**Background**

A purchasing federation of farm co-operatives is tendering for its members' feed, seed and fertiliser bagging lines. Filled sacks are stacked by hand there, and the work injures backs and is hard to staff. The members need a four-axis palletizing robot with a fork hand that carries each sack from below. The control cabinet, with drives and safety circuit, is a separate lot.

**Goals**

- 300 robots a year.
- 200 kg at the tool face, hand included, so that other hands can be fitted later.
- Sacks up to 50 kg, 380 to 480 mm wide and up to 180 mm thick when filled.
- 600 sacks an hour, with a quarter turn between conveyor and pallet.
- Hand axis usable from 1,250 to 2,300 mm from the swing axis. Arm and hand each turn at least 270 degrees.
- Stacks up to 2,000 mm above the floor, on pallets 150 mm high.
- 15,000 running hours before a main drive part is renewed.
- Loss of power or air drops neither sack nor arm.

**Constraints**

- Stands on the members' steel pedestal: 500 mm high, top 900 mm square, drilled for eight M20 bolts from below, at the corners and side middles of a 600 mm square.
- Tool face to ISO 9409-1-80-6-M8.
- 200 V three-phase, at most 6.5 kW averaged over a cycle; air at 0.6 MPa.
- At most 1,500 kg, for the members' forklifts.
- Dry halls with heavy organic dust. Mill fitters do the servicing.
- Tender price of about 30,000 dollars for arm and hand.
- The maker is a steel fabricator with its own machine shop. It has no budget for steel moulds or press dies, and two fitters assemble each robot.

## Design

**From the stack to two short slides**

I start at the fork. As the jaws swing, the tines reach about 460 mm below the tool face. On a 500 mm pedestal, the tool face must come down to about 110 mm above the foot to serve an empty pallet, and rise to about 1,960 to pass over a full stack. I take 2,300 mm of travel, from 39 below the foot to 2,261 above it.

A jointed arm is the usual answer. With its shoulder over the swing axis, 200 kg at 2.3 m already asks 4.5 kN m there, nearly twice the rating of the reducer I need for the swing. It would take two more large reducers, and the price speaks against them. A mast with a sliding arm needs over 2 m of rail and screw standing in the dust.

I choose a pantograph. The front upright is 1,400 mm long and stands on a horizontal carriage. The boom is 1,500 to the wrist, with a tail of 300. A rear upright stands on a vertical carriage, and a lower link closes the parallelogram. Both feet and the wrist pivot lie on one line, so the wrist moves six times as far as the front carriage and five times as far as the rear one, the latter reversed. Strokes of 250 and 460 mm give 1,500 and 2,300 at the wrist. Both slides fit inside a shell, and a straight move needs one motor. The price is that forces and play are multiplied too.

**Paying for the factor of five**

At the lift carriage, 200 kg becomes 9.8 kN. With the arm's own weight I estimate 18.7 kN in the worst pose. A counterweight on that carriage would need 1,000 kg for the payload alone, which breaks the mass limit. Without one, raising the wrist 1.5 m a cycle costs at most 18.7 kN x 0.3 m = 5.6 kJ, or 0.9 kW over 6 s. The supply can bear that, so there is no balancer.

A 7 kW servo drives a 40 x 16 ball screw through a 2:1 belt: 33.4 N m x 2 x 2π / 0.016 m x 0.9 gives 23.6 kN rated. The drive is limited to 45 kN. The load pulls the carriage upward, so the thrust bearing sits at the screw's lower end, under a beam between the side frames, and the loaded screw is in tension. That bearing is rated at 107 kN. The rear foot lies 192 mm from the screw, and its moment, shared by two rails with blocks 140 apart, puts 13 kN on each block, against 49.5.

A broken belt would leave the motor's brake useless. A second brake of 140 N m therefore sits on the screw's top, where the load asks 18.7 kN x 0.016 / 2π = 48 N m.

The reach has a 3.5 kW servo and a 40 x 20 screw, 9.4 kN rated. Accelerating 200 kg at 3 m/s² asks 200 x 3 x 6 = 3.6 kN, plus the arm's share.

**A quarter turn in 1.6 seconds**

At 600 sacks an hour a cycle lasts 6 s. Two quarter turns of 1.6 s and two jaw strokes of 0.5 s leave 1.8 s for vertical movement that can't overlap. Hand and sack, about 108 kg at 2.3 m, make 570 kg m². With arm, frame and rotor I estimate 1,100. The turn then needs 1,100 x 4 x 1.57 / 1.6² = 2,700 N m, or about 2,000 as a root mean square over the cycle. A 5 kW servo through a 2:1 belt and a 59:1 cycloidal reducer gives 2,250 rated and 4,900 peak, and 150 deg/s.

A slewing ring, 596 mm outside, carries weight and tilting moment. Ring and reducer must not fight each other, so a shim is ground to the gap measured on each robot. The reducer is hollow. The main cables roll in a U inside the base and rise through it untwisted, which allows 330 degrees without slip rings.

**Keeping the hand level**

A fifth motor would add cost and weight at the wrist. Two rods and a triangular plate at the elbow do it passively. The hand axis lies 170 mm ahead of the wrist pivot, so 200 kg makes 334 N m. The rear rod's lever is shortest at least reach and full height: 73 mm, hence 4.6 kN at rest for the payload alone. The rods have a left-hand thread at one end, so turning them levels the tool face. A 750 W servo on a 57:1 reducer turns the hand, with 108 N m rated.

**Structure for a fabricator**

At 300 a year without dies, the frame, uprights and boom are cut or sawn steel, welded, with their seats machined afterwards. The welded pivot hubs leave 4 mm a side for boring. Six pivots share one arrangement: two 32010 taper roller bearings, lip seals, and a 50 mm shaft in 42CrMo4. The rear upright is forked, with 180 mm between its legs, because it leans back over the lift column, which measures 158 across its rails.

The boom is a box of 4 mm S355. Its underside is open behind the elbow for the cables. Ahead of the elbow its bottom plate bends up by 30 degrees and is welded to the hub, otherwise the swing's side force would bend the thin sides. I estimate a stress range of 46 MPa in those seams. Over the 9 million sacks of 15,000 hours, a fillet weld that can crack from its root bears only about 27 MPa by EN 1993-1-9. The seams must therefore be welded through or thickened, and that worked out before release; they are still to be tested.

Each kilogram at the wrist costs 49 N at the lift, so the wrist housing is A356, sand cast round one core with 1.5 degrees of draft. The yoke that joins the front rod to it is investment cast. The hand's adapter plate, top plate and blocks are 6061. The shell's two sides are vacuum formed in ABS, which needs only a simple tool. The strips between them are bent from sheet, since a half shell in one piece would be too deep to draw.

**A grip that needs no air**

Sixteen 12 mm tines, 90 apart, carry the sack. With all its weight at the tips, each takes 31 N at about 168 mm. On the thread's 9.85 mm core that makes 55 MPa, modest for hardened 420 steel: it comes to ±28 MPa with each sack, against about ±49 for an M12 thread by VDI 2230. Each jaw has a 63 mm cylinder, which pulls 1.68 kN at 0.6 MPa through a knee lever. When shut, the knee stands 2.5 mm past dead centre, so the sack's weight holds the jaw closed. A right- and left-hand screw moves each jaw by 100 mm, for about 329 to 529 mm between the jaw plates.

**Building and servicing**

Slewing ring and reducer go on the base, then the turning frame. The lift column is built up on the bench with its carriage and screw, and lowered in. The reach carriage, uprights, boom, wrist, levelling rods and hand follow, and the shell closes last. The large pulleys have no rim on their free end, so a belt is changed with its motor in place. The arm's cables part from the main ones at couplings in the frame. Rails have double wipers, and a lip seal guards the lift's thrust bearing. The encoders' backup cell is changed yearly.

**Check against the brief**

- Payload 200 kg: the lift's rating covers it, and the swing's does at a slower turn than with sacks; the welds, castings and wrist bearings are to be tested.
- Sacks: met for width, about 329 to 529 mm, and for thickness, with about 235 mm free above the tines. Under a 480 mm sack the tips stand about 190 mm apart, so its sag is to be tested. A 50 kg sack and the hand use 108 of the 200 kg.
- 600 an hour: to be tested.
- Hand axis: met, 1,103 to 2,603 mm. Arm and hand: met, 330 degrees each.
- Stack height: met, with about 300 mm over a full stack.
- 15,000 hours: the lift nut, at an estimated mean of 12.2 kN, lasts (95/12.2)³, about 470 million turns, or about 21,000 hours at 3 m of vertical wrist travel a sack. For the other drive parts it isn't shown. Their lives are to be worked out from their makers' data and tested, first the swing reducer's, since each quarter turn asks 2,700 N m of it against 2,450 rated. If it falls short, it needs a larger size or a slower turn.
- Loss of power or air: met by the brakes and the locked knees.
- Pedestal: met; the sockets reach 406 mm from the centre, under the 450 available, before their plugs are added. Tool face: met for pilot, threads, pin hole and rim. A rim of 112 mm would leave more metal round the counterbores but be 12 wider than the standard's, so the tool flange is turned to 100 mm, which leaves (100 - 80 - 15) / 2 = 2.5 mm outside them.
- Power: the servos are 200 V types, as asked. Lifting and swinging take about 1.6 kW before losses; the whole is to be tested.
- Mass: met; a piece-by-piece estimate comes to about 1,320 kg, under the 1,500 allowed.
- Servicing by mill fitters: to be tested.
- Dust: missed; how seals and wipers last in it is to be tested too. Vents and the arm's slot do let dust into the shell. Such dust can smoulder or explode, so before release the whole robot, from the bare junction board to brakes, belts and plastic covers, must be made fit for the dust zone of the members' halls, which the buyer has to name; that will raise the price.
- 300 a year: not shown; the hours for welding, machining and assembly by two fitters have to be added up.
- Price: not costed. Ball screws, passive levelling, welded plate and formed covers serve it, but it must be costed before the tender, with the changes for dust.

Three more weak spots remain. At full reach and full height the elbow and tail forks are only 8.7 mm apart, so the controller cuts off that corner, about 120 by 140 mm at the wrist and beyond the 2,300 asked. When raised, the boom can also reach up to 70 mm below the top of the hose post and press it aside, so the post is a soft polyurethane cord. And the buffers don't cover a full-speed runaway with every brake failed: at 3 m/s the reach's payload alone brings 200 x 3² / 2 = 900 J, against 800 J for a pair. Before release both slides need ones with a longer stroke, sized for arm and rotors as well but pressing no harder than a pair's present 80 kN, for the column head's sake. Whether the spare travel has room for them is still to be checked. So that the motors don't push on, a slow zone's switch cuts their power as well as shutting the brakes when its slide runs at over half speed. That is 64 mm before the buffers, or 0.13 s at the reach's 500 mm/s. If the brakes fail, the load can still drive the lift on over those 64 mm, which adds up to 18.7 kN x 0.064 m = 1.2 kJ for its new buffers. Below half speed only the limit switches cut the power, at most 2 mm before the buffers, or 8 ms at 250 mm/s. That is too short for a contactor, so the new buffers must bear the motor's push too. The corner's limit and this cut of the power both work in the control cabinet, which is a separate lot, so its supplier must be given them, and they are to be tested with the robot. The three changes to the robot itself that I ask for before release aren't in the model yet: it still has the short buffers, parts not made fit for a dust zone, and seams at the boom's elbow hub whose depth and thickness aren't set.

design.py (build123d, millimetres) builds the pieces and their assembly, and ends with product, the parts list, where each made piece names the folder of its shop programs. Part 1 of 6:

FILE: design.py
"""Four-axis pantograph palletizing robot, 200 kg, with a clamshell fork hand for sacks."""
import functools
import math
from contextlib import contextmanager

from build123d import *


# ---------------------------------------------------------------- sizes
# Pantograph. The arm lies in the XZ plane and points to -x; the near side is -y.
UPRIGHT, BOOM, PANTOGRAPH = 1400, 1500, 5
TAIL, HEEL = BOOM / PANTOGRAPH, UPRIGHT / PANTOGRAPH
FRONT_FOOT = (-25, 780)
UPRIGHT_ANGLE, BOOM_ANGLE, BASE_ANGLE, HAND_ANGLE = 102.5, 47.5, 7, -68
REACH_RANGE, LIFT_RANGE = (-68, 182), (-272, 188)  # at the carriages: 1500 and 2300 at the wrist; at least reach the widest hand clears the shell
SWING_RANGE, HAND_RANGE = (-240, 90), (-115, 215)  # 330 each; in the hand's dead sector the hose's gland would pass under the boom

# Base and swing
BASE_SIDE, BASE_CORNER, BASE_LIP, BASE_WALL, BASE_HIGH = 750, 85, 4, 10, 115
FOOT_THICK, FOOT_WINDOW, ANCHOR_SQUARE, ANCHOR, FOOT_DOWEL = 20, 520, 600, 20, 16
HEAVY_PLATE, PLATE, LIGHT_PLATE = 25, 20, 15
BASE_TOP = BASE_HIGH + HEAVY_PLATE
SEAT_D, SEAT_BORE, SEAT_THICK = 785, 510, 40
SEAT_TOP = BASE_TOP + SEAT_THICK
REGISTER, REGISTER_PLAY, SKIM = 3, 0.15, 1  # a centring recess and the depth of a spot face, both cut after welding
SLEW_D, SLEW_RACE, SLEW_BORE, SLEW_HIGH, SLEW_OUTER_PCD, SLEW_INNER_PCD = 596, 500, 390, 62, 560, 430
SLEW_PORT = (203, 35)  # angle and height of the spare grease port
PLATFORM_Z, PLATFORM_HALF = 288, 306
SLEW_FOOT, SLEW_TOP = SEAT_TOP - REGISTER, PLATFORM_Z - HEAVY_PLATE + REGISTER
FLOOR = PLATFORM_Z + HEAVY_PLATE
REDUCER_D, REDUCER_FLANGE, REDUCER_FLANGE_PCD, REDUCER_CASE_PCD, INPUT_D, INPUT_BORE, INPUT_PCD = 350, 240, 190, 230, 116, 76, 96
REDUCER_NECK, REDUCER_SHIM, INPUT_SPIGOT, PULLEY_Z = 270, 2, 82, 339
GUARD_D, GUARD_BUSH, COLLAR_D, COLLAR_PEGS, COLLAR_EARS = 70, 75, 96, (150, 210), 55
DRUM_D, DRUM_Z, DRUM_SHEET, DRUM_DISC, DRUM_ARC, DRUM_ANGLE, LOOP_Z, CLAMP_Z = 220, (24, 94), 3, 5, (10, 270), 74, 55, 62
STOP_RADII, STOP_ANGLE, STOP_HIGH, STOP_PAD, DOG_ANGLES, DOG_RADIUS = (303, 369), -88, 40, 15, (-117, -63, 143), 368
STOP_MEETS, CAM_HALF = 12.5, 13.5  # degrees from the middle of the dead sector of 30 to the striker on its pad, and to the cam's edge
CAM_RADII, SWITCH_RADIUS, SWITCH_ANGLE = (262, 304), 296, -62.5  # the swing's limit switch
STRIKER_RADIUS, STRIKER_ANGLE, STRIKER_BAR, STRIKER_HIGH = 327, 174, (40, 60), 100
SOCKET_Y, SOCKET_Z, SOCKET_LONG, SOCKET_WIDE = 90, 66, (103, 83), 32  # holes of the Han 16B and 10B bulkhead housings
HATCH, HATCH_SHEET = (340, 66), 6
TRAY_SHEET, TRAY_SCREWS, BASE_CLAMP_AT = 3, [(90, 225), (-110, -240), (200, -235), (205, 20)], (245, 150)  # the posts stand clear of the harness's loop

# Turning frame
FRAME_Y, FRAME_FRONT, FRAME_REAR, FRAME_TOP, REAR_WALL = 135, -335, 556, 592, 20
FRAME_OUT = FRAME_Y + LIGHT_PLATE
BED_END, BED_WIDE, RAIL_Y, RAIL_SHOULDER = 182, 100, 170, 5
BED_TOP = FRAME_TOP + HEAVY_PLATE
COLUMN_X, COLUMN_DEEP, COLUMN_BAR, COLUMN_GROOVE = 518, 70, 110, 2  # x is that of its rails; it stands in a groove of the rear wall
COLUMN_WIDE, COLUMN_BACK = COLUMN_BAR - 2 * RAIL_SHOULDER, FRAME_REAR + COLUMN_GROOVE
COLUMN_BOTTOM, COLUMN_TOP, COLUMN_BOLTS, COLUMN_DOWELS, DOWEL_DEEP, DOWEL_SLOT, HEAD_THICK = 363, 1082, (415, 495, 775, 855), (455, 815), 17, 6, 39
WALL_BOTTOM, WALL_TOP, HORN_TOP, WALL_FLANGE, WALL_BOLTS, WALL_DOWEL = FLOOR + 8, 900, 916, (22, 30, 850), (350, 420, 616, 750, 820), 490  # the flange's thickness, width and top
BEAM_Z, BEAM_THICK, BEAM_X, BELT_HATCH, LID_SHEET = 396, 40, (-62, 46, 57), 164, 2  # the beam's front, rear and bulge, from the lift screw
POST_X, BRIDGE_X, BRIDGE_Z, CABLE_WINDOW_Z = 128, 30, 405, 480
FRAME_GLAND, BOARD_AT, BOARD, BOARD_HOLES = (-110, 460), (-240, 440), (120, 104), (110, 94)
CELL_AT, CELL_PEGS = (-2, -17), [(2.75, 6), (49.25, -6)]  # AA holder Keystone 2460, from its plus pin
POST_HEIGHTS, PANEL_POST_Y, COVER_POST_Y = (556, 676), 124, 160
SKIRT_CLIPS, CLIP_SCREW_Y, FRONT_CLIP, CLIP_SHEET = (-300, 330), 290, (-340, 110), 2

# Guides, screws, belts and motors
RAIL_WIDE, RAIL_HIGH, RAIL_PITCH, BLOCK_HIGH, BLOCK_WIDE, BLOCK_LONG, BLOCK_HOLES = 34, 29, 80, 48, 70, 112, 50  # ISO 12090 size 35
REACH_RAIL, REACH_RAIL_X, REACH_BLOCKS = 514, -77, (-60, 60)
LIFT_RAIL, LIFT_RAIL_Z, LIFT_BLOCKS, RAIL_PLAY = 760, 701, (-55, 85), 0.3
RAIL_SCREWS = {REACH_RAIL: 7, LIFT_RAIL: 9}
DECK_Z = BED_TOP + BLOCK_HIGH
DECK_THICK, DECK_HALF, DECK_LONG, DECK_PADS = HEAVY_PLATE - 2 * SKIM, 232, 256, 128
DECK_TOP = DECK_Z + DECK_THICK
SCREW_D, REACH_LEAD, LIFT_LEAD, JOURNAL, REACH_SCREW_Z, LIFT_SCREW_X = 40, 20, 16, 30, 580, 430
NUT_D, NUT_FLANGE, NUT_FLANGE_THICK, NUT_PCD, NUT_BRACKET_X = 63, 93, 14, 78, -34  # DIN 69051 nut
REACH_NUT_LONG, LIFT_NUT_LONG = 80, 119
NUT_SEAT = NUT_D + 1  # the nut finds its place on the screw before it is bolted
NUT_BLOCK, LIFT_PLATE, SHIM = (10, 115), (-95, 125), 0.2  # heights over the rear foot
SUPPORT_D, SUPPORT_WIDE, SUPPORT_PCD, SUPPORT_HOLE, LOCK_NUT = 100, 38, 80, 56, 22  # bearing ZKLF30100 and nut ZMA30/52
THRUST_D, THRUST_PCD, THRUST_RACES, THRUST_BELOW, THRUST_ABOVE = 105, 85, 68, 42, 24  # bearing ZARF30105, about its seat
THRUST_SEAL, SEAL_LAND, GREASE_PORT_Z = (52, 7), 16, 14  # the seal over that bearing, the screw's plain length for its lip, and the height of the port in the beam
REACH_SLEEVE, SLEEVE_OUT = 18, 47
BUFFER_D, BUFFER_LONG, SHORT_BUFFER, BUFFER_PAD, BUFFER_GAP = 50, 90, 47, 40, 4  # a pair at each end, met 4 past the range, takes 800 J and then presses with 80 kN
FRONT_BUFFER_Y, FLOOR_BUFFER_Y, HEAD_BUFFER_Y, BUFFER_SCREWS = 73, 62, 67, [(-36, 0), (36, 0)]
STOP_BAR, STOP_BAR_Z, STOP_BAR_BOLTS, STOP_SHOULDER = (178, 50, 40), 720, (98, 128, 158), (285, 750)  # the reach's rear stops, on a shoulder of each side frame
SLOW_ZONE, LIFT_CAM, LIFT_CAM_BAR = 60, (-110, -20), (20, 12)  # over the last 60 of each slide, more than half speed cuts the motors' power and shuts the brakes
SWITCH_LONG, SWITCH_BOOT, SWITCH_GAP, OVERTRAVEL, REACH_SWITCH = 71, 8, 2, 2, (FRONT_FOOT[0] - sum(REACH_RANGE) / 2, 220)
FLOATING_D, FLOATING_LIP, BRAKE_D, BRAKE_HIGH, BRAKE_PCD = 52, 47, 165, 60, 145
BELT_PITCH, BELT_WIDE, BELT_LINE, SMALL_TEETH, LARGE_TEETH, PULLEY_WIDE = 8, 30, 0.686, 28, 56, 36  # HTD 8M
MOTOR_Y, SHORT_BELT_OFFSET, SWING_MOTOR = 243, 85, (278, 245)  # belts of 856 and 1080
MOTOR_FLANGE, MOTOR_FLANGE_THICK, MOTOR_PILOT, MOTOR_PCD, MOTOR_SHAFT, MOTOR_SHAFT_LONG = 180, 18, 114.3, 200, 35, 79
MOTOR_LONG, SWING_MOTOR_LONG, LIFT_MOTOR_LONG, ENCODER_LONG, POWER_SOCKET_X = 190, 225, 280, 35, 67
MOTOR_SLOTS, MOTOR_POST, MOTOR_PLATE_WIDE, JACK_BLOCK, JACK_LONG = (108, 50), 72, MOTOR_FLANGE - 4, 30, 20

# Pivots: bearings 32010 and seals 65 x 80 x 8
HUB_D, HUB_BORE, HUB_HALF, WRIST_HUB_HALF, SHAFT_D, BEARING_D, BEARING_WIDE, SEAL_D, SEAL_WIDE, BEARING_DEEP = 100, 72, 88, 76, 50, 80, 20, 65, 8, 32
CAP_D, WRIST_CAP_D, CAP_THICK, CAP_SPIGOT, SHAFT_THREAD = 84, 104, 18, 34, 28
CAP_PIN, CAP_PIN_AT, CAP_PIN_DEEP = 5, [(37, 0)], 7  # a spring pin keeps each cap from turning in its fork
PEDESTAL_WIDE, PEDESTAL_HIGH, PEDESTAL_THICK, PEDESTAL_BOLTS, PEDESTAL_DOWELS, SETTING_DISC = 140, 150, 60, (55, 166), (13, 156), 14
POST_SCREWS = [(-28, -65), (28, -65), (-30, 47), (30, 47)]

# Uprights and boom
BOX_HALF, FRONT_DEEP, REAR_DEEP, FRONT_BOX, REAR_BOX, FRONT_WALL, REAR_BOX_WALL = 90, 170, 150, (200, 1155), (760, 1455), 5, 4
CHEEK_OUT = BOX_HALF + PLATE
ELBOW_CHEEK, FOOT_CHEEK, TAIL_CHEEK = (450, 100, 8), (420, 75, 5), (295, 45, 3)  # length, length of the taper, thickness at its end
LEG_THICK, LEG_END, WEDGE_LONG, WEDGE_ANGLE, WEB_DEEP, WEB_Y = 40, 822, 74, 60, 70, 40
LEG_TOE, LEG_MITRE = -62, 12  # mitred to pass over the swing belt
BRAKE_NOTCH = (42, 162, 12)  # depth, width and corner radius, where the rear box passes over the lift's brake
BOOM_HALF, BOOM_SHEET, BOOM_END, BOOM_END_ARC, BOOM_NOSE, BOOM_BACK, BOOM_BEND = 75, 4, 68, 150, 84, 270, 12
BOOM_RAMP = 30  # the angle at which the bottom rises between the sides to the elbow hub
FOOT_GLAND, BOOM_GLAND, UPRIGHT_CLAMP, BOOM_CLAMP = 115, (210, -10), 1100, (1330, 110)

# Levelling linkage
REAR_PIN, FRONT_PIN = (125, 125), (-150, 150)  # from the elbow, square to each other
REAR_ROD_Y, FRONT_ROD_Y, TRIANGLE_Y = 157.5, 114, 185
ROD_D, SLEEVE_D, SLEEVE_LONG, SLEEVE_SPIGOT, SLEEVE_FROM, ADJUSTER_AT, BALL_WIDE = 30, 36, 55, 15, 48, 390, 25
SLEEVE_THREAD, ADJUSTER_THREAD, STANDOFF_BORE, CUP_PILOT, CUP_RECESS = 40, 55, 20.25, 70, 5
ROD_PIN, ROD_PIN_BODY, ROD_PIN_NOSE, ROD_PIN_SHANK, ROD_PIN_THREAD, ROD_PIN_TAPPED = 20, 44, (26, 3), 41, 24, 15
CUP_D, CUP_FLANGE, CUP_PCD, CUP_FROM, CUP_BEARINGS, CUP_WIDE = 84, 116, 100, 122, (124, 150), 20
YOKE_LONG, YOKE_BOSS, YOKE_WIDE, YOKE_FAR_Y, YOKE_BRIDGE, YOKE_WEB = 130, 30, 23, -97, (16, 32), 8
YOKE_PIN, YOKE_PIN_LONG, YOKE_COLLAR, YOKE_SPIGOT, YOKE_BUSH, YOKE_WASHER, EAR_THICK = 22, 24, 4, 18, 28, 6, 16

# Wrist, from its pivot
HAND_OFFSET, WRIST_BOTTOM, WRIST_FLOOR, TOOL_FACE = 170, -79, -55, -140
WRIST_NOSE_X, WRIST_HALF, WRIST_WALL, WRIST_PAD, FAR_EAR = -158, 96, 14, 98, (-129, -113)
WRIST_GLAND, EAR_ROOT, HOSE_RING = (-94, 0), (-150, 70), (-224.5, -2, -16)
NOSE_LUG, NOSE_LUG_Y, RING_SCREW_Y, ZERO_BLOCK, ZERO_BLOCK_AT = (10, 30), (-32, -4), -42, 16, (-112, 68)
LUG_HOLLOW = (28, 12, 14)  # mouth, floor and depth: the lug is cored from inside, so that it freezes with the wall
GEAR_FLANGE, GEAR_CASE, GEAR_PCD, GEAR_SPIGOT, GEAR_FLANGE_THICK, GEAR_OUTPUT = 156, 132, 144, 112, 18, -123
HAND_MOTOR, HAND_MOTOR_LONG, HAND_MOTOR_PCD = 80, 135, 90
HAND_SOCKETS, HAND_SOCKET_HIGH = [(-14, 12), (12, 16)], 6  # M17 for power (630 V) and M12 for the encoder, on the motor's end, out of the boom's sweep
TOOL_D, TOOL_PCD, TOOL_PILOT, TOOL_PIN, TOOL_PIN_DEEP, OUTPUT_SPIGOT = 100, 80, 50, 8, 8, 5  # rim, pilot, threads and pin hole of ISO 9409-1-80-6-M8
STEPPED_PIN = (9, 16, 0.1)  # its pressed length, its whole length, and how far its head is under size

# Hand, from the tool face; x along the guide rods, y along the jaw shafts
HAND_PLATE, ADAPTER_D, TOP_LONG, TOP_WIDE, HAND_BOLTS = 12, 250, 636, 300, (22, 86)
HAND_UNDER = -2 * HAND_PLATE
GUIDE_D, GUIDE_Y, GUIDE_Z, GUIDE_BLOCKS, SLIDERS, BLOCK = 25, 115, -61, (-296, 0, 296), (56, 136), (28, 40)
CARRIER_X, CARRIER_Z, CARRIER_HALF, CARRIER_SHEET, BRACKET_SHEET, WIDTH_TRAVEL = (38, 172), -93, 150, 8, 6, 100
JAW_AT, JAW_SHAFT, LEVER_Y, BUSH_D, OVAL_HOLES = (122, -134), 20, 170, 47, 71
KEY_WAY = 44  # round the jaw shaft in bracket and ear: a long bit reaches the eight screws of the crank's bush
BAR_AT, BAR_ANGLE, BAR_WIDE, BAR_FACES, BAR_LONG = (161, -80), -48, 30, (-20, 15), 660  # from the jaw shaft, open
TINE_D, TINE_COUNT, TINE_PITCH, TINE_TOP, TINE_KNEE, TINE_TIP, TINE_BEND, TINE_RADIUS, TINE_THREAD = 12, 8, 90, -42, 112, 170, 81, 20, 72
JAW_PLATE, JAW_PLATE_LONG, JAW_SHEET, JAW_SCREWS = (-80, 84), 650, 2.5, (-270, -90, 90, 270)
CRANK, CRANK_ANGLE, RAM_Y, RAM_PIVOT, RAM_STROKE, RAM_BODY, RAM_FORK = 56, 24, -20, (314, -100), 40, 70, 78
TOGGLE, TOGGLE_AT, LINK_THICK, LINK_BUSH, LINK_PLAY = 43, (180, -66), 12, 14, 0.3  # the knee lever that locks a jaw shut
RAM_BORE, RAM_ROD, RAM_NOSE, RAM_COVER, RAM_PISTON, RAM_END_PLAY, RAM_PIN = 63, 20, 110, 12, 25, 1, RAM_FORK + 2 * BRACKET_SHEET
LEAD_Y, LEAD_Z, LEAD_NUT_X, WIDTH_LEAD, THRUST_WASHER = 68, -74, 64, 4, 1.5
VALVE_SCREWS, HAND_GLAND, HOSE_POST = [(-32, -15), (32, -15)], (-250, -82), (-225, 138)

# Metric screws
LOCK_WASHER, SLOT_WASHER = 1.1, 2
PITCH = {3: 0.5, 4: 0.7, 5: 0.8, 6: 1, 8: 1.25, 10: 1.5, 12: 1.75, 16: 2, 20: 2.5}
TAP_DRILL = {3: 2.5, 4: 3.3, 5: 4.2, 6: 5, 8: 6.8, 10: 8.5, 12: 10.2, 16: 14, 20: 17.5}
CLEARANCE = {3: 3.4, 4: 4.5, 5: 5.5, 6: 6.6, 8: 9, 10: 11, 12: 13.5, 16: 17.5}
COUNTERBORE = {6: 11, 8: 15, 10: 18, 12: 20, 16: 26}
HEAD = {3: 5.5, 4: 7, 5: 8.5, 6: 10, 8: 13, 10: 16, 12: 18, 16: 24, 20: 30}
HEX_KEY = {3: 2.5, 4: 3, 5: 4, 6: 5, 8: 6, 10: 8, 12: 10, 16: 14, 20: 14}
SLIP, PRESS, WELD_GAP, LEAD_IN = 0.04, 0.03, 0.2, 0.8  # off the shaft; interference; between welded pieces that go into each other; at the mouth of a seat
EDGE_BREAK, THIN_EDGE_BREAK, PLASMA_EDGE_BREAK = 0.5, 0.2, 1.5  # on the cut edges of plates that are too large to tumble

# Shell. Outlines are (x, height, radius), from the rear over the top to the front.
SHELL_WALL, PANEL_WALL = 3.7, 4  # the covers as drawn from a sheet of 5
SHELL_HALF, SHELL_BOTTOM, SHELL_WAIST, SHELL_ROUND = 370, 286, 483, 20
SHELL_FRONT, SHELL_REAR = -505, 597
SLOT_HALF, SLOT_WIDE, SLOT_STEP, SLOT_FRONT, SLOT_REAR = 140, 205, 960, 738, 965
SHELL_CREASE = 295  # where the bevel begins
SHELL_RIM = [(SHELL_REAR, 200, 0), (SHELL_REAR, 745, 300), (562, 1150, 500), (505, 1338, 130), (150, 1335, 220), (-215, 1040, 2500), (SHELL_FRONT, 745, 30), (SHELL_FRONT, 200, 0)]
SHELL_DRAFTS = [3, 3, 3, 4, 7, 6, 3.5, 0]
SHELL_FLANKS = [107, 107, 112, 130, 114, 114, 142, 0]  # how far each side of the flat flank lies inside the rim
SKIRT_FRONT, SKIRT_REAR, SKIRT_HALF = -378, 584, 314  # the lower edge
GROOVES, GROOVE_WIDE, GROOVE_DEEP, GROOVE_FLANK, GROOVE_ROUND = (526, 586, 646, 706), 32, 3, 10, 28
SIDE_VENT_X, SIDE_VENTS, SIDE_VENT_WIDE = (-145, 162), (38, 87, 136), 29  # down the skirt from the waist
FRONT_VENT_Y, FRONT_VENT, FRONT_VENTS = -36, (122, 20), (32, 70, 108, 146)  # above and below the waist
TRIM, SEAM_GAP, SEAM_SCREW_Z, GROOVE_END = 4, 0.5, 725, (190, 160)  # the grooves run out before the front seam
SHELL_HOLE = 7.5  # wide for M6, as the posts are welded

# Cable ways
MAIN_BUNDLE, ARM_BUNDLE, HAND_BUNDLE = 30, 18, 22
CABLE_WINDOW, SENSOR_WINDOW, SENSOR_WINDOW_AT = 90, 36, (-270, 346)
COLUMN_TIE, WALL_TIE = (-30, 1020), -110  # the brake's lead goes down behind the sweep of the legs
NEAR_TIES, FAR_TIES = [(495, 800), (-75, 500)], [(-130, 545), (-90, 375), (160, 562), (470, 620), (-155, 503)]
SWING_LOOP, SWING_LOOP_LONG = [(220, 250), (120, 320), (0, 342), (-150, 325), (-295, 215), (-335, 70), (-270, -35), (-170, -20), (-108, 65), (-30, 124)], 1340  # in the base; its bend rolls along as the drum winds it
EARTH_STUD = (-SOCKET_Y - 130, SOCKET_Z)
FLOOR_TIES, BED_TIES, HAND_TIES = [(-270, 0), (-110, -275), (50, -250)], (100, 150), [(240, 37), (-240, 37), (255, 55), (-152, -83)]
HOSE_ARCH, HOSE_ARCH_LONG = [(-238, 157, -16), (-239, 309, -24), (-266, 436, -41), (-328, 490, -81), (-420, 434, -122), (-462, 280, -163), (-447, 103, -183), (-378, -45, -203)], 1270  # from the wrist

# ---------------------------------------------------------------- features that many pieces share
ON_FLOOR = (Align.CENTER, Align.CENTER, Align.MIN)
HANGING = (Align.CENTER, Align.CENTER, Align.MAX)
SIDES = (1, -1)


def polar(radius, angle, centre=(0, 0)):
    return centre[0] + radius * math.cos(math.radians(angle)), centre[1] + radius * math.sin(math.radians(angle))


def bolt_circle(diameter, count, start=0, centre=(0, 0)):
    return [polar(diameter / 2, start + 360 * k / count, centre) for k in range(count)]


def grid(xs, ys):
    return [(x, y) for x in xs for y in ys]


def moved(spots, *centres):
    return [(x + a, y + b) for a, b in centres for x, y in spots]


def flipped(spots):
    """The same spots on a face that looks down."""
    return [(x, -y) for x, y in spots]


def both(value):
    return -value, value


def row(count, pitch, middle=0):
    return [middle + (k - (count - 1) / 2) * pitch for k in range(count)]


def outline(corners):
    """A face through corners (x, y) or (x, y, radius)."""
    with BuildSketch(mode=Mode.PRIVATE) as shape:
        turn = sum(a[0] * b[1] - b[0] * a[1] for a, b in zip(corners, [*corners[1:], corners[0]]))
        Polygon(*[c[:2] for c in corners][::1 if turn > 0 else -1], align=None)
        for x, y, radius in (c for c in corners if len(c) > 2 and c[2]):
            fillet(shape.vertices().sort_by_distance((x, y, 0))[0], radius)
    return shape.sketch.face()


def window(x0, x1, y0, y1, radius=0):
    return outline([(x0, y0, radius), (x1, y0, radius), (x1, y1, radius), (x0, y1, radius)])


def wrap(circles):
    """The face inside a band laid anticlockwise round circles (x, y, radius); radius 0 is a corner."""
    runs = []
    for a, b in zip(circles, [*circles[1:], circles[0]]):
        normal = math.degrees(math.atan2(b[1] - a[1], b[0] - a[0]) - math.acos((a[2] - b[2]) / math.dist(a[:2], b[:2])))
        runs.append((polar(a[2], normal, a), polar(b[2], normal, b), normal, b))
    edges = []
    for (start, end, normal, circle), (onward, _, next_normal, _) in zip(runs, [*runs[1:], runs[0]]):
        edges.append(Edge.make_line(start, end))
        if circle[2]:
            edges.append(Edge.make_three_point_arc(end, polar(circle[2], normal + (next_normal - normal) % 360 / 2, circle), onward))
    return Face(Wire(edges))


def shifted(corners, shifts, closed=True):
    """The corners after each side has moved to its left by its shift; the radii keep their centres."""
    count, moved = len(corners), []
    ways = [(Vector(b[:2]) - Vector(a[:2])).normalized() for a, b in zip(corners, [*corners[1:], corners[0]])]
    for k, corner in enumerate(corners):
        i, j = ((k - 1) % count, k) if closed else (max(k - 1, 0), min(k, count - 2))
        bend = ways[i].cross(ways[j]).Z
        step = (ways[j] * shifts[i] - ways[i] * shifts[j]) / bend if i != j else Vector(-ways[i].Y, ways[i].X) * shifts[i]
        radius = corner[2] - math.copysign(1, bend) * (shifts[i] + shifts[j]) / 2 if len(corner) > 2 and corner[2] else 0
        moved.append((corner[0] + step.X, corner[1] + step.Y, radius))
    return moved


def strip(corners, thickness):
    """The section of a bent sheet: the metal lies to the left of the corners."""
    return outline([*corners, *shifted(corners, [thickness] * len(corners), closed=False)[::-1]])


def steps(outside, inside=(), lead=0.5):
    """Half the section of a turned piece from (diameter, from, to) steps, with a lead-in on each outer corner."""
    inside = inside or [(0, outside[0][1], outside[-1][2])]
    points = [(d / 2, z) for d, *ends in outside for z in ends] + [(d / 2, z) for d, *ends in inside for z in ends][::-1]
    section = []
    for before, here, after in zip([points[-1], *points], points, [*points[1:], points[0]]):
        come, go = Vector(here) - Vector(before), Vector(after) - Vector(here)
        if lead and here[0] and come.cross(go).Z > 0 and min(come.length, go.length) > 2 * lead:
            section += [tuple(Vector(here) - come.normalized() * lead)[:2], tuple(Vector(here) + go.normalized() * lead)[:2]]
        else:
            section.append(here)
    return Plane.XZ * outline(section)


def top(z):
    return Plane.XY.offset(z)


def under(z=0):
    """A face that looks down; its y runs against the piece's."""
    return Plane((0, 0, z), x_dir=(1, 0, 0), z_dir=(0, 0, -1))


def facing(at, way):
    return Plane(at, z_dir=way)


def holes(face, spots, *stages):
    """What a stepped drill takes out under the face at each spot; stages are (diameter, depth)."""
    depths = [0, *(depth for _, depth in stages)]
    drill = Solid.revolve(steps([(d, -deep, -start) for (d, deep), start in zip(stages, depths)][::-1], lead=0), 360, Axis.Z)
    return [drill.moved(face.location * Pos(*spot)) for spot in spots]


def seats(face, spots, *stages):
    """Bored holes with a lead-in at the mouth."""
    radius = stages[0][0] / 2
    mouth = Solid.make_cone(radius, radius + LEAD_IN, LEAD_IN, top(-LEAD_IN))
    return [hole + mouth.moved(face.location * Pos(*spot)) for hole, spot in zip(holes(face, spots, *stages), spots)]


def tapped(face, spots, size, depth):
    """Threads at their major diameter, with the tap drill three pitches deeper."""
    return holes(face, spots, (size, depth), (TAP_DRILL[size], depth + 3 * PITCH[size]))


def cleared(face, spots, size, depth, sunk=0):
    """Clearance holes, counterbored for a cap screw if sunk."""
    return holes(face, spots, *([(COUNTERBORE[size], sunk)] if sunk else []), (CLEARANCE[size], depth))


def rims(part, *levels):
    """The edges of a plate's faces at these heights, without those of its round holes."""
    return [edge for face in part.faces().filter_by(Plane.XY) if round(face.center().Z, 3) in levels for edge in face.edges() if not edge.is_closed]


CENTRE = [(0, 0)]
CUT = Mode.SUBTRACT


# ---------------------------------------------------------------- the list of pieces
S235, S355, C45, ALLOY, STAINLESS = "mild steel S235", "structural steel S355", "steel C45", "alloy steel 42CrMo4", "stainless steel 304"
HARD_STAINLESS, ALUMINIUM, CAST_ALUMINIUM = "stainless steel 420", "aluminium 6061-T6", "aluminium A356"
WHITE, BLUE, RED, BLACK = "#ece8e6 paint", "#0f2a7c paint", "#c0121a paint", "black paint"
SHELL_WHITE = "#ece8e6 plastic"
PIECES, MAKERS = {}, {}


def listed(name, entry):
    def keep(maker):
        PIECES[name], MAKERS[name] = entry, functools.cache(maker)
        return MAKERS[name]
    return keep


def made(name, material, finish, **words):
    return listed(name, {"folder": name.lower().replace(" ", "_").replace("-", "_"), "material": material, "finish": finish, **words})


def bought(name, sold_as, material=None, finish=None, grams=None, **words):
    return listed(name, {"bought": sold_as, **{word: value for word, value in dict(material=material, finish=finish, grams=grams).items() if value}, **words})


def threads(face, spots, size, depth, pitch=None, male=False):
    """Threads that start in the face, at each spot."""
    return [{"male": male, "d": size, "pitch": pitch or PITCH[size], "from": list(face.from_local_coords((*spot, 0))), "to": list(face.from_local_coords((*spot, -depth)))} for spot in spots]


def left_hand(entries):
    return [{**entry, "left": True} for entry in entries]


# ---------------------------------------------------------------- where the pivots and hole patterns lie
ELBOW = polar(UPRIGHT, UPRIGHT_ANGLE, FRONT_FOOT)
WRIST = polar(-BOOM, BOOM_ANGLE, ELBOW)
KNEE = polar(TAIL, BOOM_ANGLE, FRONT_FOOT)
REAR_FOOT = polar(-HEEL, UPRIGHT_ANGLE, KNEE)
CRANK_PIN = polar(CRANK, CRANK_ANGLE, JAW_AT)
TOGGLE_SPAN = Vector(CRANK_PIN) - Vector(TOGGLE_AT)
TOGGLE_KNEE = polar(TOGGLE, math.degrees(math.atan2(TOGGLE_SPAN.Y, TOGGLE_SPAN.X) - math.acos(TOGGLE_SPAN.length / 2 / TOGGLE)), TOGGLE_AT)
RAM_LONG = math.dist(TOGGLE_KNEE, RAM_PIVOT)
STRIKER = polar(STRIKER_RADIUS, STRIKER_ANGLE)
PANEL_SCREWS, FRONT_SCREWS, FRONT_CLIPS = grid(both(PANEL_POST_Y), POST_HEIGHTS), grid(both(PANEL_POST_Y), (SEAM_SCREW_Z,)), grid(FRONT_CLIP[:1], both(FRONT_CLIP[1]))
LONG_POST = FRAME_FRONT - PLATE - SHELL_FRONT - PANEL_WALL - CLIP_SHEET
SHORT_POST = SHELL_REAR - PANEL_WALL - FRAME_REAR - REAR_WALL
FLOATING_SEAT, CUP_SEAT, SUPPORT_SEAT, THRUST_SEAT, PIN_SLIP, TOOL_PIN_SLIP, ROD_PIN_SEAT = (round(d + SLIP / 2, 2) for d in (FLOATING_D, BEARING_D, SUPPORT_D, THRUST_D, 12, TOOL_PIN, ROD_PIN))
FLANGE_SEAT, NECK_SEAT, SLEW_SEAT = (d + REGISTER_PLAY for d in (REDUCER_FLANGE, REDUCER_NECK, SLEW_D))
RACE_SEAT = SLEW_RACE + 0.5  # the reducer gives the axis, and the slewing ring's inner ring settles on it before it is bolted
PIN_SEAT, TOOL_PIN_SEAT = round(12 - PRESS, 2), round(TOOL_PIN - PRESS, 2)
MOTOR_SPACER = SUPPORT_WIDE - REGISTER + REACH_SLEEVE + PULLEY_WIDE - MOTOR_SHAFT_LONG
LIFT_ARM = LIFT_SCREW_X - REAR_FOOT[0]
LIFT_HALF = COLUMN_WIDE / 2 + BLOCK_HIGH + SHIM
LIFT_MOTOR, JACK_Z = (LIFT_SCREW_X - SHORT_BELT_OFFSET, -MOTOR_Y), FLOOR + MOTOR_POST + LIGHT_PLATE / 2
REACH_MOTOR = (-MOTOR_Y, REACH_SCREW_Z - SHORT_BELT_OFFSET)
LIFT_CAM_SCREWS = grid((COLUMN_X - LIFT_SCREW_X,), row(2, 36, sum(LIFT_CAM) / 2))
LIFT_SWITCHES = [(COLUMN_X, round(REAR_FOOT[1] + edge + end + shift)) for past in (OVERTRAVEL, -SLOW_ZONE) for edge, end, shift in zip(LIFT_CAM, LIFT_RANGE, both(past))]
STOP_BAR_X = FRONT_FOOT[0] - REACH_RANGE[0] + PEDESTAL_WIDE / 2 + BUFFER_GAP + BUFFER_LONG
SWING_SWITCH, CAM_ANGLE, CAM_BOLTS = polar(SWITCH_RADIUS, SWITCH_ANGLE), STOP_ANGLE + SWITCH_ANGLE - STRIKER_ANGLE, [polar(SLEW_OUTER_PCD / 2, angle) for angle in both(7.5)]
ROD_POST_Y = FRAME_Y + PEDESTAL_THICK
SLEW_OUTER_BOLTS, SLEW_INNER_BOLTS = bolt_circle(SLEW_OUTER_PCD, 24, 13), bolt_circle(SLEW_INNER_PCD, 12)
FLANGE_BOLTS, CASE_BOLTS, INPUT_BOLTS = bolt_circle(REDUCER_FLANGE_PCD, 12, 15), bolt_circle(REDUCER_CASE_PCD, 12, 15), bolt_circle(INPUT_PCD, 4, 45)
STOP_BOLTS, COLLAR_BOLTS = grid(row(2, 30, sum(STOP_RADII) / 2), (0,)), grid((BRIDGE_X,), both(COLLAR_EARS))
THRUST_BOLTS, LID_SCREWS = bolt_circle(THRUST_PCD, 8, 22.5), bolt_circle(BELT_HATCH + 22, 4, 45)
SOCKET_HOLES, HATCH_SCREWS = {long: grid(both(long / 2), both(SOCKET_WIDE / 2)) for long in SOCKET_LONG}, grid(both(HATCH[0] / 2 + 14), both(30))
MOTOR_BOLTS, PLATE_SLOTS = bolt_circle(MOTOR_PCD, 4, 45), grid(both(MOTOR_SLOTS[0]), both(MOTOR_SLOTS[1]))
SUPPORT_BOLTS, BRAKE_BOLTS = bolt_circle(SUPPORT_PCD, 8, 22.5), bolt_circle(BRAKE_PCD, 3, 45)
NUT_NIPPLE, *NUT_BOLTS = [polar(NUT_PCD / 2, angle) for angle in (0, 30, 150, 210, 330)]
BLOCK_BOLTS = grid(both(BLOCK_HOLES / 2), both(BLOCK_HOLES / 2))
HEAD_BOLTS, NUT_BLOCK_BOLTS = grid((-14,), row(3, 30)) + grid((20,), both(30)), grid(both(24), row(3, 37, sum(NUT_BLOCK) / 2))
BOARD_SCREWS = grid(both(BOARD_HOLES[0] / 2), both(BOARD_HOLES[1] / 2))
LARGE_CLAMP_SCREWS, SMALL_CLAMP_SCREWS = grid(both(24), (0,)), grid(both(15), (0,))
CUP_BOLTS, GEAR_BOLTS, HAND_MOTOR_BOLTS = bolt_circle(CUP_PCD, 8), bolt_circle(GEAR_PCD, 16, 11.25), bolt_circle(HAND_MOTOR_PCD, 4, 45)
(TOOL_DOWEL, *OUTPUT_BOLTS), TOOL_BOLTS = bolt_circle(TOOL_PCD, 6, 30), bolt_circle(TOOL_PCD, 6)
ADAPTER_BOLTS, BLOCK_SCREWS = grid(both(HAND_BOLTS[0]), both(HAND_BOLTS[1])), grid((0,), both(13))
END_BLOCK_SCREWS, MIDDLE_BLOCK_SCREWS = moved(BLOCK_SCREWS, *grid(GUIDE_BLOCKS[::2], (*both(GUIDE_Y), LEAD_Y))), moved(BLOCK_SCREWS, *grid((0,), both(GUIDE_Y)))
WIDTH_MOTOR_SCREWS, ADAPTER_DOWELS = grid((0,), both(20)), grid(both(100), (0,))


def rail_holes(length, middle=0):
    return row(RAIL_SCREWS[length], RAIL_PITCH, middle)


def side(y):
    """A face along the arm that looks to the near side; its coordinates are x and height."""
    return Plane.XZ.offset(-y)


def across(x):
    """A face across the arm that looks to the rear; its coordinates are y and height."""
    return Plane.YZ.offset(x)


# ---------------------------------------------------------------- base
def octagon(inset, radius):
    half, short = BASE_SIDE / 2, BASE_SIDE / 2 - BASE_CORNER
    corners = [(short, -half), (half, -short), (half, short), (short, half), (-short, half), (-half, short), (-half, -short), (-short, -half)]
    return [(x, y, radius) for x, y, _ in shifted(corners, [inset] * 8)]


ANCHORS = [spot for spot in grid(row(3, ANCHOR_SQUARE / 2), row(3, ANCHOR_SQUARE / 2)) if any(spot)]


@made("Base foot", S355, BLUE, threads=threads(top(FOOT_THICK), ANCHORS, ANCHOR, FOOT_THICK))
def make_base_foot():  # tapped for eight M20 that come up through the user's pedestal and end flush; two dowel holes set it there
    with BuildPart() as foot:
        extrude(outline(octagon(BASE_LIP + BASE_WALL, BASE_WALL + 2)), FOOT_THICK)
        extrude(window(*both(FOOT_WINDOW / 2), *both(FOOT_WINDOW / 2), 40), FOOT_THICK, mode=CUT)
        add(holes(top(FOOT_THICK), ANCHORS, (ANCHOR, FOOT_THICK)), mode=CUT)
        add(holes(top(FOOT_THICK), grid(both(ANCHOR_SQUARE / 2), (-ANCHOR_SQUARE / 4,)), (FOOT_DOWEL, FOOT_THICK)), mode=CUT)
    return foot.part


def base_wall_line():
    corners = octagon(BASE_LIP, 2 * BASE_WALL)
    middle = ((corners[0][0] + corners[1][0]) / 2, (corners[0][1] + corners[1][1]) / 2)
    return [middle, *corners[1:5], (-middle[0], -middle[1])]


@made("Base wall", S235, BLUE)
def make_base_wall():
    with BuildPart() as wall:
        extrude(strip(base_wall_line(), BASE_WALL), BASE_HIGH)
    return wall.part


@made("Socket wall", S235, BLUE)
def make_socket_wall():
    face = across(BASE_SIDE / 2 - BASE_LIP)
    with BuildPart() as wall:
        add(make_base_wall())
        extrude(face * Pos(0, SOCKET_Z) * window(*both(HATCH[0] / 2), *both(HATCH[1] / 2), 8), -BASE_WALL, mode=CUT)
        add(holes(face, [EARTH_STUD, *moved(HATCH_SCREWS, (0, SOCKET_Z))], (6, BASE_WALL)), mode=CUT)
    return wall.part


@made("Connector plate", S235, BLUE)
def make_connector_plate():  # comes off with the sockets; the screws of the base's clamp face its opening, and so do the drum's at a swing of -67
    face = top(HATCH_SHEET)
    with BuildPart() as plate:
        extrude(window(*both(HATCH[0] / 2 + 26), *both(HATCH[1] / 2 + 11), 8), HATCH_SHEET)
        chamfer(rims(plate, HATCH_SHEET), EDGE_BREAK)
        for y, long in zip(both(SOCKET_Y), SOCKET_LONG):
            extrude(Pos(y, 0) * window(*both(long / 2 - 9.5), -18, 18, 3), HATCH_SHEET, mode=CUT)
            add(holes(face, moved(SOCKET_HOLES[long], (y, 0)), (4, HATCH_SHEET)), mode=CUT)
        add(holes(face, CENTRE, (16, HATCH_SHEET)) + cleared(face, HATCH_SCREWS, 6, HATCH_SHEET), mode=CUT)
    return plate.part


@made("Base top", S235, BLUE)
def make_base_top():
    face = top(HEAVY_PLATE)
    with BuildPart() as plate:
        extrude(outline(octagon(0, 8)), HEAVY_PLATE)
        chamfer(rims(plate, 0, HEAVY_PLATE), EDGE_BREAK)
        add(seats(face, CENTRE, (FLANGE_SEAT, REGISTER)) + seats(face.offset(-REGISTER), CENTRE, (GUARD_BUSH, HEAVY_PLATE - REGISTER)), mode=CUT)
        add(cleared(face, FLANGE_BOLTS, 12, HEAVY_PLATE), mode=CUT)
    return plate.part


@made("Ring seat", S235, BLUE)
def make_ring_seat():
    face = top(SEAT_THICK)
    with BuildPart() as seat:
        with BuildSketch():
            Circle(SEAT_D / 2)
            Rectangle(BASE_SIDE, BASE_SIDE, mode=Mode.INTERSECT)
            Circle(SEAT_BORE / 2, mode=CUT)
        extrude(amount=SEAT_THICK)
        chamfer(rims(seat, 0, SEAT_THICK), PLASMA_EDGE_BREAK)
        add(seats(face, CENTRE, (SLEW_SEAT, REGISTER)) + tapped(face.offset(-REGISTER), SLEW_OUTER_BOLTS, 12, 24), mode=CUT)
        add(tapped(face, [polar(radius, STOP_ANGLE) for radius, _ in STOP_BOLTS], 16, 27), mode=CUT)
        add(tapped(face, [polar(DOG_RADIUS, angle) for angle in DOG_ANGLES], 12, 22), mode=CUT)
    return seat.part


GUARD_TOP = BRIDGE_Z - 10
DRUM_CLAMP = ((DRUM_D + MAIN_BUNDLE) / 2 + 1, 0)


def collar_pegs(diameter, z):
    return [facing((*polar(diameter / 2, angle), z), (*polar(1, angle), 0)) for angle in COLLAR_PEGS]


@made("Guard tube", S235, "zinc steel")
def make_guard_tube():  # turns with the frame, so the cables pass the fast input shaft untwisted
    with BuildPart() as tube:
        revolve(steps([(GUARD_D, DRUM_Z[1], GUARD_TOP)], [(GUARD_D - 6, DRUM_Z[1], GUARD_TOP)], lead=0))
        for face in collar_pegs(GUARD_D, GUARD_TOP - PLATE / 2):
            add(holes(face, CENTRE, (8.2, 6)), mode=CUT)
    return tube.part


@bought("Guard bush", "plastic plain bush 70 x 75 x 20", "acetal (POM)", "grey plastic", 16)
def make_guard_bush():
    return spacer(GUARD_BUSH + SLIP, GUARD_D + 0.3, 20)


@made("Tube collar", S235, "zinc steel")
def make_tube_collar():  # hangs the guard tube under the cable bridge by the tips of two screws
    with BuildPart() as collar:
        extrude(wrap([(0, 0, COLLAR_D / 2), (*COLLAR_BOLTS[0], 20), (*COLLAR_BOLTS[1], 20)]), PLATE)
        add(holes(top(PLATE), CENTRE, (GUARD_D + 0.4, PLATE)) + holes(top(PLATE), COLLAR_BOLTS, (8, PLATE)), mode=CUT)
        for face in collar_pegs(COLLAR_D, PLATE / 2):
            add(holes(face, CENTRE, (8, 16)), mode=CUT)
    return collar.part


@made("Drum disc", S235, "zinc steel")
def make_drum_disc():
    with BuildPart() as disc:
        Cylinder(DRUM_D / 2, DRUM_DISC, align=ON_FLOOR)
        add(holes(top(DRUM_DISC), CENTRE, (GUARD_D + WELD_GAP, DRUM_DISC)), mode=CUT)
    return disc.part


@made("Drum wall", S235, "zinc steel")
def make_drum_wall():  # the harness rolls off it in a U on to the base's wall, so the swing bends it and doesn't twist it
    with BuildPart() as wall:
        revolve(Plane.XZ * window(DRUM_D / 2 - DRUM_SHEET, DRUM_D / 2, *both((DRUM_Z[1] - DRUM_Z[0]) / 2)), revolution_arc=DRUM_ARC[1])
    return wall.part


def tapped_post(length, depth):
    with BuildPart() as post:
        Cylinder(8, length, align=ON_FLOOR)
        add(tapped(top(length), CENTRE, 6, depth), mode=CUT)
    return post.part


def clamp_post(roof):
    """Hangs from the roof and carries a harness clamp on its side; x is up."""
    with BuildPart() as post:
        extrude(window(-34, roof - CLAMP_Z, -10, 10), -LIGHT_PLATE)
        add(holes(top(0), LARGE_CLAMP_SCREWS, (6, LIGHT_PLATE)), mode=CUT)
    return post.part


@made("Drum post", S235, "zinc steel")
def make_drum_post():
    return clamp_post(DRUM_Z[1])


@made("Clamp post", S235, BLUE)
def make_clamp_post():
    return clamp_post(BASE_HIGH)


@made("Tray post", S235, BLUE)
def make_tray_post():
    return tapped_post(BASE_HIGH - FOOT_THICK, 12)


@made("Cable tray", STAINLESS, "stainless steel")
def make_cable_tray():  # shuts the base flush with the foot's top; the harness's loop glides on both
    half = FOOT_WINDOW / 2 - 2
    with BuildPart() as tray:
        extrude(window(*both(half), *both(half), 38), TRAY_SHEET)
        add(cleared(top(TRAY_SHEET), TRAY_SCREWS, 6, TRAY_SHEET), mode=CUT)
    return tray.part


@made("Swing dog", S235, BLUE)
def make_swing_dog():  # the striker passes inside them; a gauge between the two masters the swing, at whichever one the cell lets it reach
    with BuildPart() as dog:
        extrude(window(-17, 17, -20, 20), PLATE)
        add(cleared(top(PLATE), CENTRE, 12, PLATE), mode=CUT)
    return dog.part


def stop_half(radius):
    """Half the stop's width, such that the striker lands flat on the pad."""
    meets = math.radians(STOP_MEETS)
    return radius * math.tan(meets) - (STRIKER_BAR[1] / 2 + STOP_PAD) / math.cos(meets)


@made("Swing stop", S355, "yellow zinc steel")
def make_swing_stop():  # its two M16 bear 230 kN, twice the force that bends the striker
    with BuildPart() as stop:
        extrude(outline([(radius, way * stop_half(radius)) for way in SIDES for radius in STOP_RADII[::way]]), STOP_HIGH)
        add(cleared(top(STOP_HIGH), STOP_BOLTS, 16, STOP_HIGH, sunk=17), mode=CUT)
    return stop.part


@bought("Stop pad", "polyurethane pad 50 x 40 x 15, 92 Shore A", "polyurethane", "#a8a48c plastic", 37)
def make_stop_pad():
    with BuildPart() as pad:
        extrude(window(-22, 28, 0, STOP_PAD, 1), STOP_HIGH)
    return pad.part

@made("Limit cam", S235, BLUE)
def make_limit_cam():  # lies on the slewing ring under two of its screws, and opens the swing's switch from 1.5 degrees past either end of the range
    with BuildPart() as cam:
        revolve(Rot(0, 0, -CAM_HALF) * (Plane.XZ * window(*CAM_RADII, 0, PLATE)), revolution_arc=2 * CAM_HALF)
        add(cleared(top(PLATE), CAM_BOLTS, 12, PLATE, sunk=12), mode=CUT)
    return cam.part


SLEWING_RING = "sealed four-point slewing ring bearing 390 x 596, without teeth"


@bought("Slewing outer ring", SLEWING_RING, "bearing steel", BLUE, 36000, threads=threads(top(SLEW_HIGH), [polar(SLEW_OUTER_PCD / 2, 260.5)], 6, 8))
def make_slewing_outer_ring():
    with BuildPart() as ring:
        revolve(steps([(SLEW_D, 0, SLEW_HIGH)], [(SLEW_RACE + 0.1, 0, SLEW_HIGH)], lead=1.5))
        add(cleared(top(SLEW_HIGH), SLEW_OUTER_BOLTS, 12, SLEW_HIGH) + holes(top(SLEW_HIGH), [polar(SLEW_OUTER_PCD / 2, 260.5)], (6, 8)), mode=CUT)
        add(holes(facing((*polar(SLEW_D / 2, SLEW_PORT[0]), SLEW_PORT[1]), (*polar(1, SLEW_PORT[0]), 0)), CENTRE, (9, 12)), mode=CUT)
    return ring.part


@bought("Slewing inner ring", SLEWING_RING, "bearing steel", "blackened steel", 40000, threads=threads(top(0), SLEW_INNER_BOLTS, 16, 34))
def make_slewing_inner_ring():
    high = SLEW_TOP - SLEW_FOOT - 6
    with BuildPart() as ring:
        revolve(steps([(SLEW_RACE, -high, 0)], [(SLEW_BORE, -high, 0)], lead=1.5))
        add(holes(top(0), SLEW_INNER_BOLTS, (16, 34)), mode=CUT)
    return ring.part


@bought("Grease nipple", "grease nipple DIN 71412 A M6x1", "steel", "zinc steel", 4, threads=threads(top(0), CENTRE, 6, 5.5, male=True))
def make_grease_nipple():
    with BuildPart() as nipple:
        revolve(steps([(6, -5.5, 0), (4.5, 0, 7), (6.5, 7, 11)]))
        with BuildSketch():
            RegularPolygon(3.5, 6, major_radius=False)
        extrude(amount=3)
    return nipple.part


SWING_REDUCER = "hollow-shaft cycloidal reducer 59:1, 2450 N m rated, 4900 N m peak"
REDUCER_FOOT = BASE_TOP - REGISTER
REDUCER_HIGH, INPUT_TOP = PLATFORM_Z + REGISTER - REDUCER_FOOT, PULLEY_Z - PULLEY_WIDE / 2 - REDUCER_FOOT


@bought("Swing reducer flange", SWING_REDUCER, "steel", "ground steel", 17000, threads=threads(top(26), FLANGE_BOLTS, 12, 26))
def make_swing_reducer_flange():
    with BuildPart() as flange:
        revolve(steps([(REDUCER_FLANGE, 0, 90)], [(INPUT_BORE, 0, 30), (INPUT_D + 0.1, 30, 90)], lead=1))
        add(holes(top(26), FLANGE_BOLTS, (12, 26)), mode=CUT)
    return flange.part


@bought("Swing reducer case", SWING_REDUCER, "steel", "blackened steel", 33000, threads=threads(top(REDUCER_HIGH), CASE_BOLTS, 12, 26))
def make_swing_reducer_case():
    with BuildPart() as case:
        revolve(steps([(REDUCER_D - 60, 12, 40), (REDUCER_D, 40, 100), (REDUCER_NECK, 100, REDUCER_HIGH)], [(REDUCER_FLANGE + 0.1, 12, 90.1), (INPUT_D + 0.1, 90.1, REDUCER_HIGH)], lead=1))
        add(holes(top(REDUCER_HIGH), CASE_BOLTS, (12, 26)), mode=CUT)
    return case.part


@bought("Swing reducer input", SWING_REDUCER, "steel", "ground steel", 6000, threads=threads(top(INPUT_TOP), INPUT_BOLTS, 8, 18))
def make_swing_reducer_input():
    with BuildPart() as shaft:
        revolve(steps([(INPUT_D, 30.1, INPUT_TOP), (INPUT_SPIGOT - SLIP, INPUT_TOP, INPUT_TOP + 10)], [(INPUT_BORE, 30.1, INPUT_TOP + 10)]))
        add(holes(top(INPUT_TOP), INPUT_BOLTS, (8, 18)), mode=CUT)
    return shaft.part


@made("Reducer shim", S235, "ground steel")
def make_reducer_shim():  # ground to the measured gap, so that the slewing ring alone carries the arm
    with BuildPart() as shim:
        revolve(steps([(REDUCER_NECK - 2, 0, REDUCER_SHIM)], [(REDUCER_CASE_PCD - 40, 0, REDUCER_SHIM)], lead=0))
        add(cleared(top(REDUCER_SHIM), CASE_BOLTS, 12, REDUCER_SHIM), mode=CUT)
    return shim.part


# ---------------------------------------------------------------- turning frame
@made("Turntable ring", S235, BLUE)
def make_turntable_ring():
    with BuildPart() as ring:
        revolve(steps([(SLEW_RACE + 20, 0, HEAVY_PLATE)], [(SLEW_BORE - 20, 0, HEAVY_PLATE)], lead=0))
        add(seats(under(), CENTRE, (RACE_SEAT, REGISTER)) + cleared(top(HEAVY_PLATE), SLEW_INNER_BOLTS, 16, HEAVY_PLATE), mode=CUT)
    return ring.part


@made("Platform", S235, BLUE, threads=threads(top(HEAVY_PLATE), [SWING_SWITCH], 12, HEAVY_PLATE, 1))
def make_platform():
    face, front, rear = top(HEAVY_PLATE), FRAME_FRONT - PLATE, FRAME_REAR + REAR_WALL
    with BuildPart() as platform:
        extrude(outline([(front, -PLATFORM_HALF), (rear - 90, -PLATFORM_HALF), (rear, -190), (rear, 190), (rear - 90, PLATFORM_HALF), (front, PLATFORM_HALF)]), HEAVY_PLATE)
        chamfer(rims(platform, 0), EDGE_BREAK)
        add(holes(face, SLEW_INNER_BOLTS, (COUNTERBORE[16], HEAVY_PLATE)) + cleared(face, CASE_BOLTS, 12, HEAVY_PLATE), mode=CUT)
        add(seats(under(), CENTRE, (NECK_SEAT, REGISTER + REDUCER_SHIM), (INPUT_D + 14, HEAVY_PLATE)) + holes(face, [(LIFT_SCREW_X, 0)], (BELT_HATCH, HEAVY_PLATE)), mode=CUT)
        add(holes(face, moved(PLATE_SLOTS, SWING_MOTOR, LIFT_MOTOR), (10, HEAVY_PLATE)), mode=CUT)
        add(tapped(under(), grid(SKIRT_CLIPS, both(CLIP_SCREW_Y)) + FRONT_CLIPS + moved(LID_SCREWS, (LIFT_SCREW_X, 0)), 6, 15), mode=CUT)
        add(holes(face, [SWING_SWITCH], (12, HEAVY_PLATE)) + holes(face, grid((round(REAR_FOOT[0]),), both(FLOOR_BUFFER_Y)), (10, HEAVY_PLATE)) + tapped(face, FLOOR_TIES, 5, 10), mode=CUT)
    return platform.part


@made("Belt lid", S235, BLUE)
def make_belt_lid():  # with it off, the lift's belt is slipped round the screw's free end
    with BuildPart() as lid:
        Cylinder(BELT_HATCH / 2 + 21, LID_SHEET, align=ON_FLOOR)
        add(cleared(top(LID_SHEET), LID_SCREWS, 6, LID_SHEET), mode=CUT)
    return lid.part


GREASE_PORT = facing((BEAM_X[0], 0, GREASE_PORT_Z), (-1, 0, 0))


@made("Bearing beam", S355, BLUE)
def make_bearing_beam():  # holds the lift screw down from above its pulley, and leads the pull into both side frames
    front, rear, bulge = BEAM_X
    half = [(front, FRAME_Y, 0), (rear, FRAME_Y, 0), (rear, 50, 20), (bulge, 25, 20)]
    with BuildPart() as beam:
        extrude(outline([(x, way * y, radius) for way in SIDES for x, y, radius in half[::way]]), BEAM_THICK)
        add(seats(under(), CENTRE, (THRUST_SEAT, REGISTER), (THRUST_RACES + 2, REGISTER + THRUST_ABOVE + 1), (SCREW_D + 2, BEAM_THICK)), mode=CUT)
        add(tapped(under(REGISTER), THRUST_BOLTS, 8, 20), mode=CUT)
        add(seats(top(BEAM_THICK), CENTRE, THRUST_SEAL) + holes(GREASE_PORT, CENTRE, (6, 8), (TAP_DRILL[6], -front)), mode=CUT)
    return beam.part


@made("Striker", S235, BLUE)
def make_striker():  # the pads take a slow overrun; in a crash at full speed it bends at 100 kN, takes up the energy, and is renewed
    with BuildPart() as striker:
        Box(*STRIKER_BAR, STRIKER_HIGH, align=HANGING)
    return striker.part


def side_frame(belt_notch, motor):
    face, (x, z) = top(LIGHT_PLATE), STOP_SHOULDER
    shoulder = [(450, z, 40), (x, z, 10), (x, z - 75, 30), (x - 80, FRAME_TOP, 30)]  # the heel's shaft and caps pass in front of it
    with BuildPart() as frame:
        extrude(outline([(FRAME_FRONT, FLOOR), (FRAME_REAR, FLOOR), (FRAME_REAR, HORN_TOP, 5), (480, HORN_TOP, 10), *shoulder, (FRAME_FRONT, FRAME_TOP)]), LIGHT_PLATE)
        extrude(window(*belt_notch, FLOOR - 20, FLOOR + 55, 10), LIGHT_PLATE, mode=CUT)
        extrude(window(100, 330, 430, 530, 30), LIGHT_PLATE, mode=CUT)
        add(holes(top(LIGHT_PLATE), [(0, CABLE_WINDOW_Z)], (CABLE_WINDOW, LIGHT_PLATE)) + holes(top(LIGHT_PLATE), [SENSOR_WINDOW_AT], (SENSOR_WINDOW, LIGHT_PLATE)), mode=CUT)
        add(holes(face, [(STOP_BAR_X + along, STOP_BAR_Z) for along in STOP_BAR_BOLTS], (16, LIGHT_PLATE)) + holes(face, [(motor[0], JACK_Z)], (8, LIGHT_PLATE)), mode=CUT)
        add(cleared(top(LIGHT_PLATE), [(BRIDGE_X, BRIDGE_Z)], 8, LIGHT_PLATE), mode=CUT)
    return frame.part


@made("Near frame", S235, BLUE)
def make_near_frame():
    with BuildPart() as frame:
        add(side_frame((300, 460), LIFT_MOTOR))
        add(holes(top(LIGHT_PLATE), NEAR_TIES, (5, LIGHT_PLATE)), mode=CUT)
    return frame.part


@made("Far frame", S235, BLUE, threads=threads(top(LIGHT_PLATE), LIFT_SWITCHES, 12, LIGHT_PLATE, 1))
def make_far_frame():
    face = top(LIGHT_PLATE)
    with BuildPart() as frame:
        add(side_frame((35, 275), SWING_MOTOR))
        add(holes(face, LIFT_SWITCHES, (12, LIGHT_PLATE)) + holes(face, [FRAME_GLAND], (25, LIGHT_PLATE)), mode=CUT)
        add(holes(face, moved(BOARD_SCREWS, BOARD_AT), (4, LIGHT_PLATE)) + holes(face, FAR_TIES, (5, LIGHT_PLATE)), mode=CUT)
    return frame.part


@made("Front wall", S355, BLUE)
def make_front_wall():
    face, screw, low, high = top(PLATE), (0, REACH_SCREW_Z), BED_TOP + 4, SEAM_SCREW_Z + 12  # on the buffers, the deck's wings and the guide blocks pass over it
    ear = [(PANEL_POST_Y + 8, low, 3), (PANEL_POST_Y + 8, high, 5), (PANEL_POST_Y - 8, high, 5), (PANEL_POST_Y - 8, 700, 20), (80, 650, 20)]
    with BuildPart() as wall:
        extrude(outline([(-PLATFORM_HALF, FLOOR), (180, FLOOR), (180, low, 8), *ear, *((-y, z, radius) for y, z, radius in ear[::-1]), (-315, low, 8), (-315, 370)]), PLATE)
        extrude(window(-340, -FRAME_OUT, REACH_MOTOR[1] - 93, REACH_MOTOR[1] + 93, 8), PLATE, mode=CUT)
        add(seats(under(), flipped([screw]), (SUPPORT_SEAT, REGISTER), (SUPPORT_HOLE, PLATE)), mode=CUT)
        add(holes(face, moved(SUPPORT_BOLTS, screw), (8, PLATE)) + holes(face, grid(both(FRONT_BUFFER_Y), (REACH_SCREW_Z,)), (10, PLATE)), mode=CUT)
        add(holes(face, moved([(y, x) for x, y in PLATE_SLOTS], REACH_MOTOR), (10, PLATE)), mode=CUT)
    return wall.part


@made("Jack block", S235, BLUE)
def make_jack_block():  # carries the screw that tensions the reach's belt
    with BuildPart() as block:
        extrude(window(0, JACK_BLOCK, *both(JACK_BLOCK / 2)), LIGHT_PLATE)
        add(holes(top(LIGHT_PLATE), [(MOTOR_SPACER + LIGHT_PLATE / 2, 0)], (8, LIGHT_PLATE)), mode=CUT)
    return block.part


FLANGE_Y = FRAME_OUT + WALL_FLANGE[1] / 2


@made("Wall flange", S235, BLUE)
def make_wall_flange():  # faced, tapped and reamed from the welded frame's open rear, square to the thrust bearing's seat
    (thick, wide, high), face = WALL_FLANGE, across(0)
    with BuildPart() as flange:
        extrude(top(FLOOR) * window(-thick, 0, *both(wide / 2)), high - FLOOR)
        add(holes(face, grid((0,), WALL_BOLTS), (12, thick)) + holes(face, [(0, WALL_DOWEL)], (PIN_SLIP, thick)), mode=CUT)
    return flange.part


WALL_TOOLING = grid(both(95), COLUMN_DOWELS)  # it is screwed down here while its seats are milled
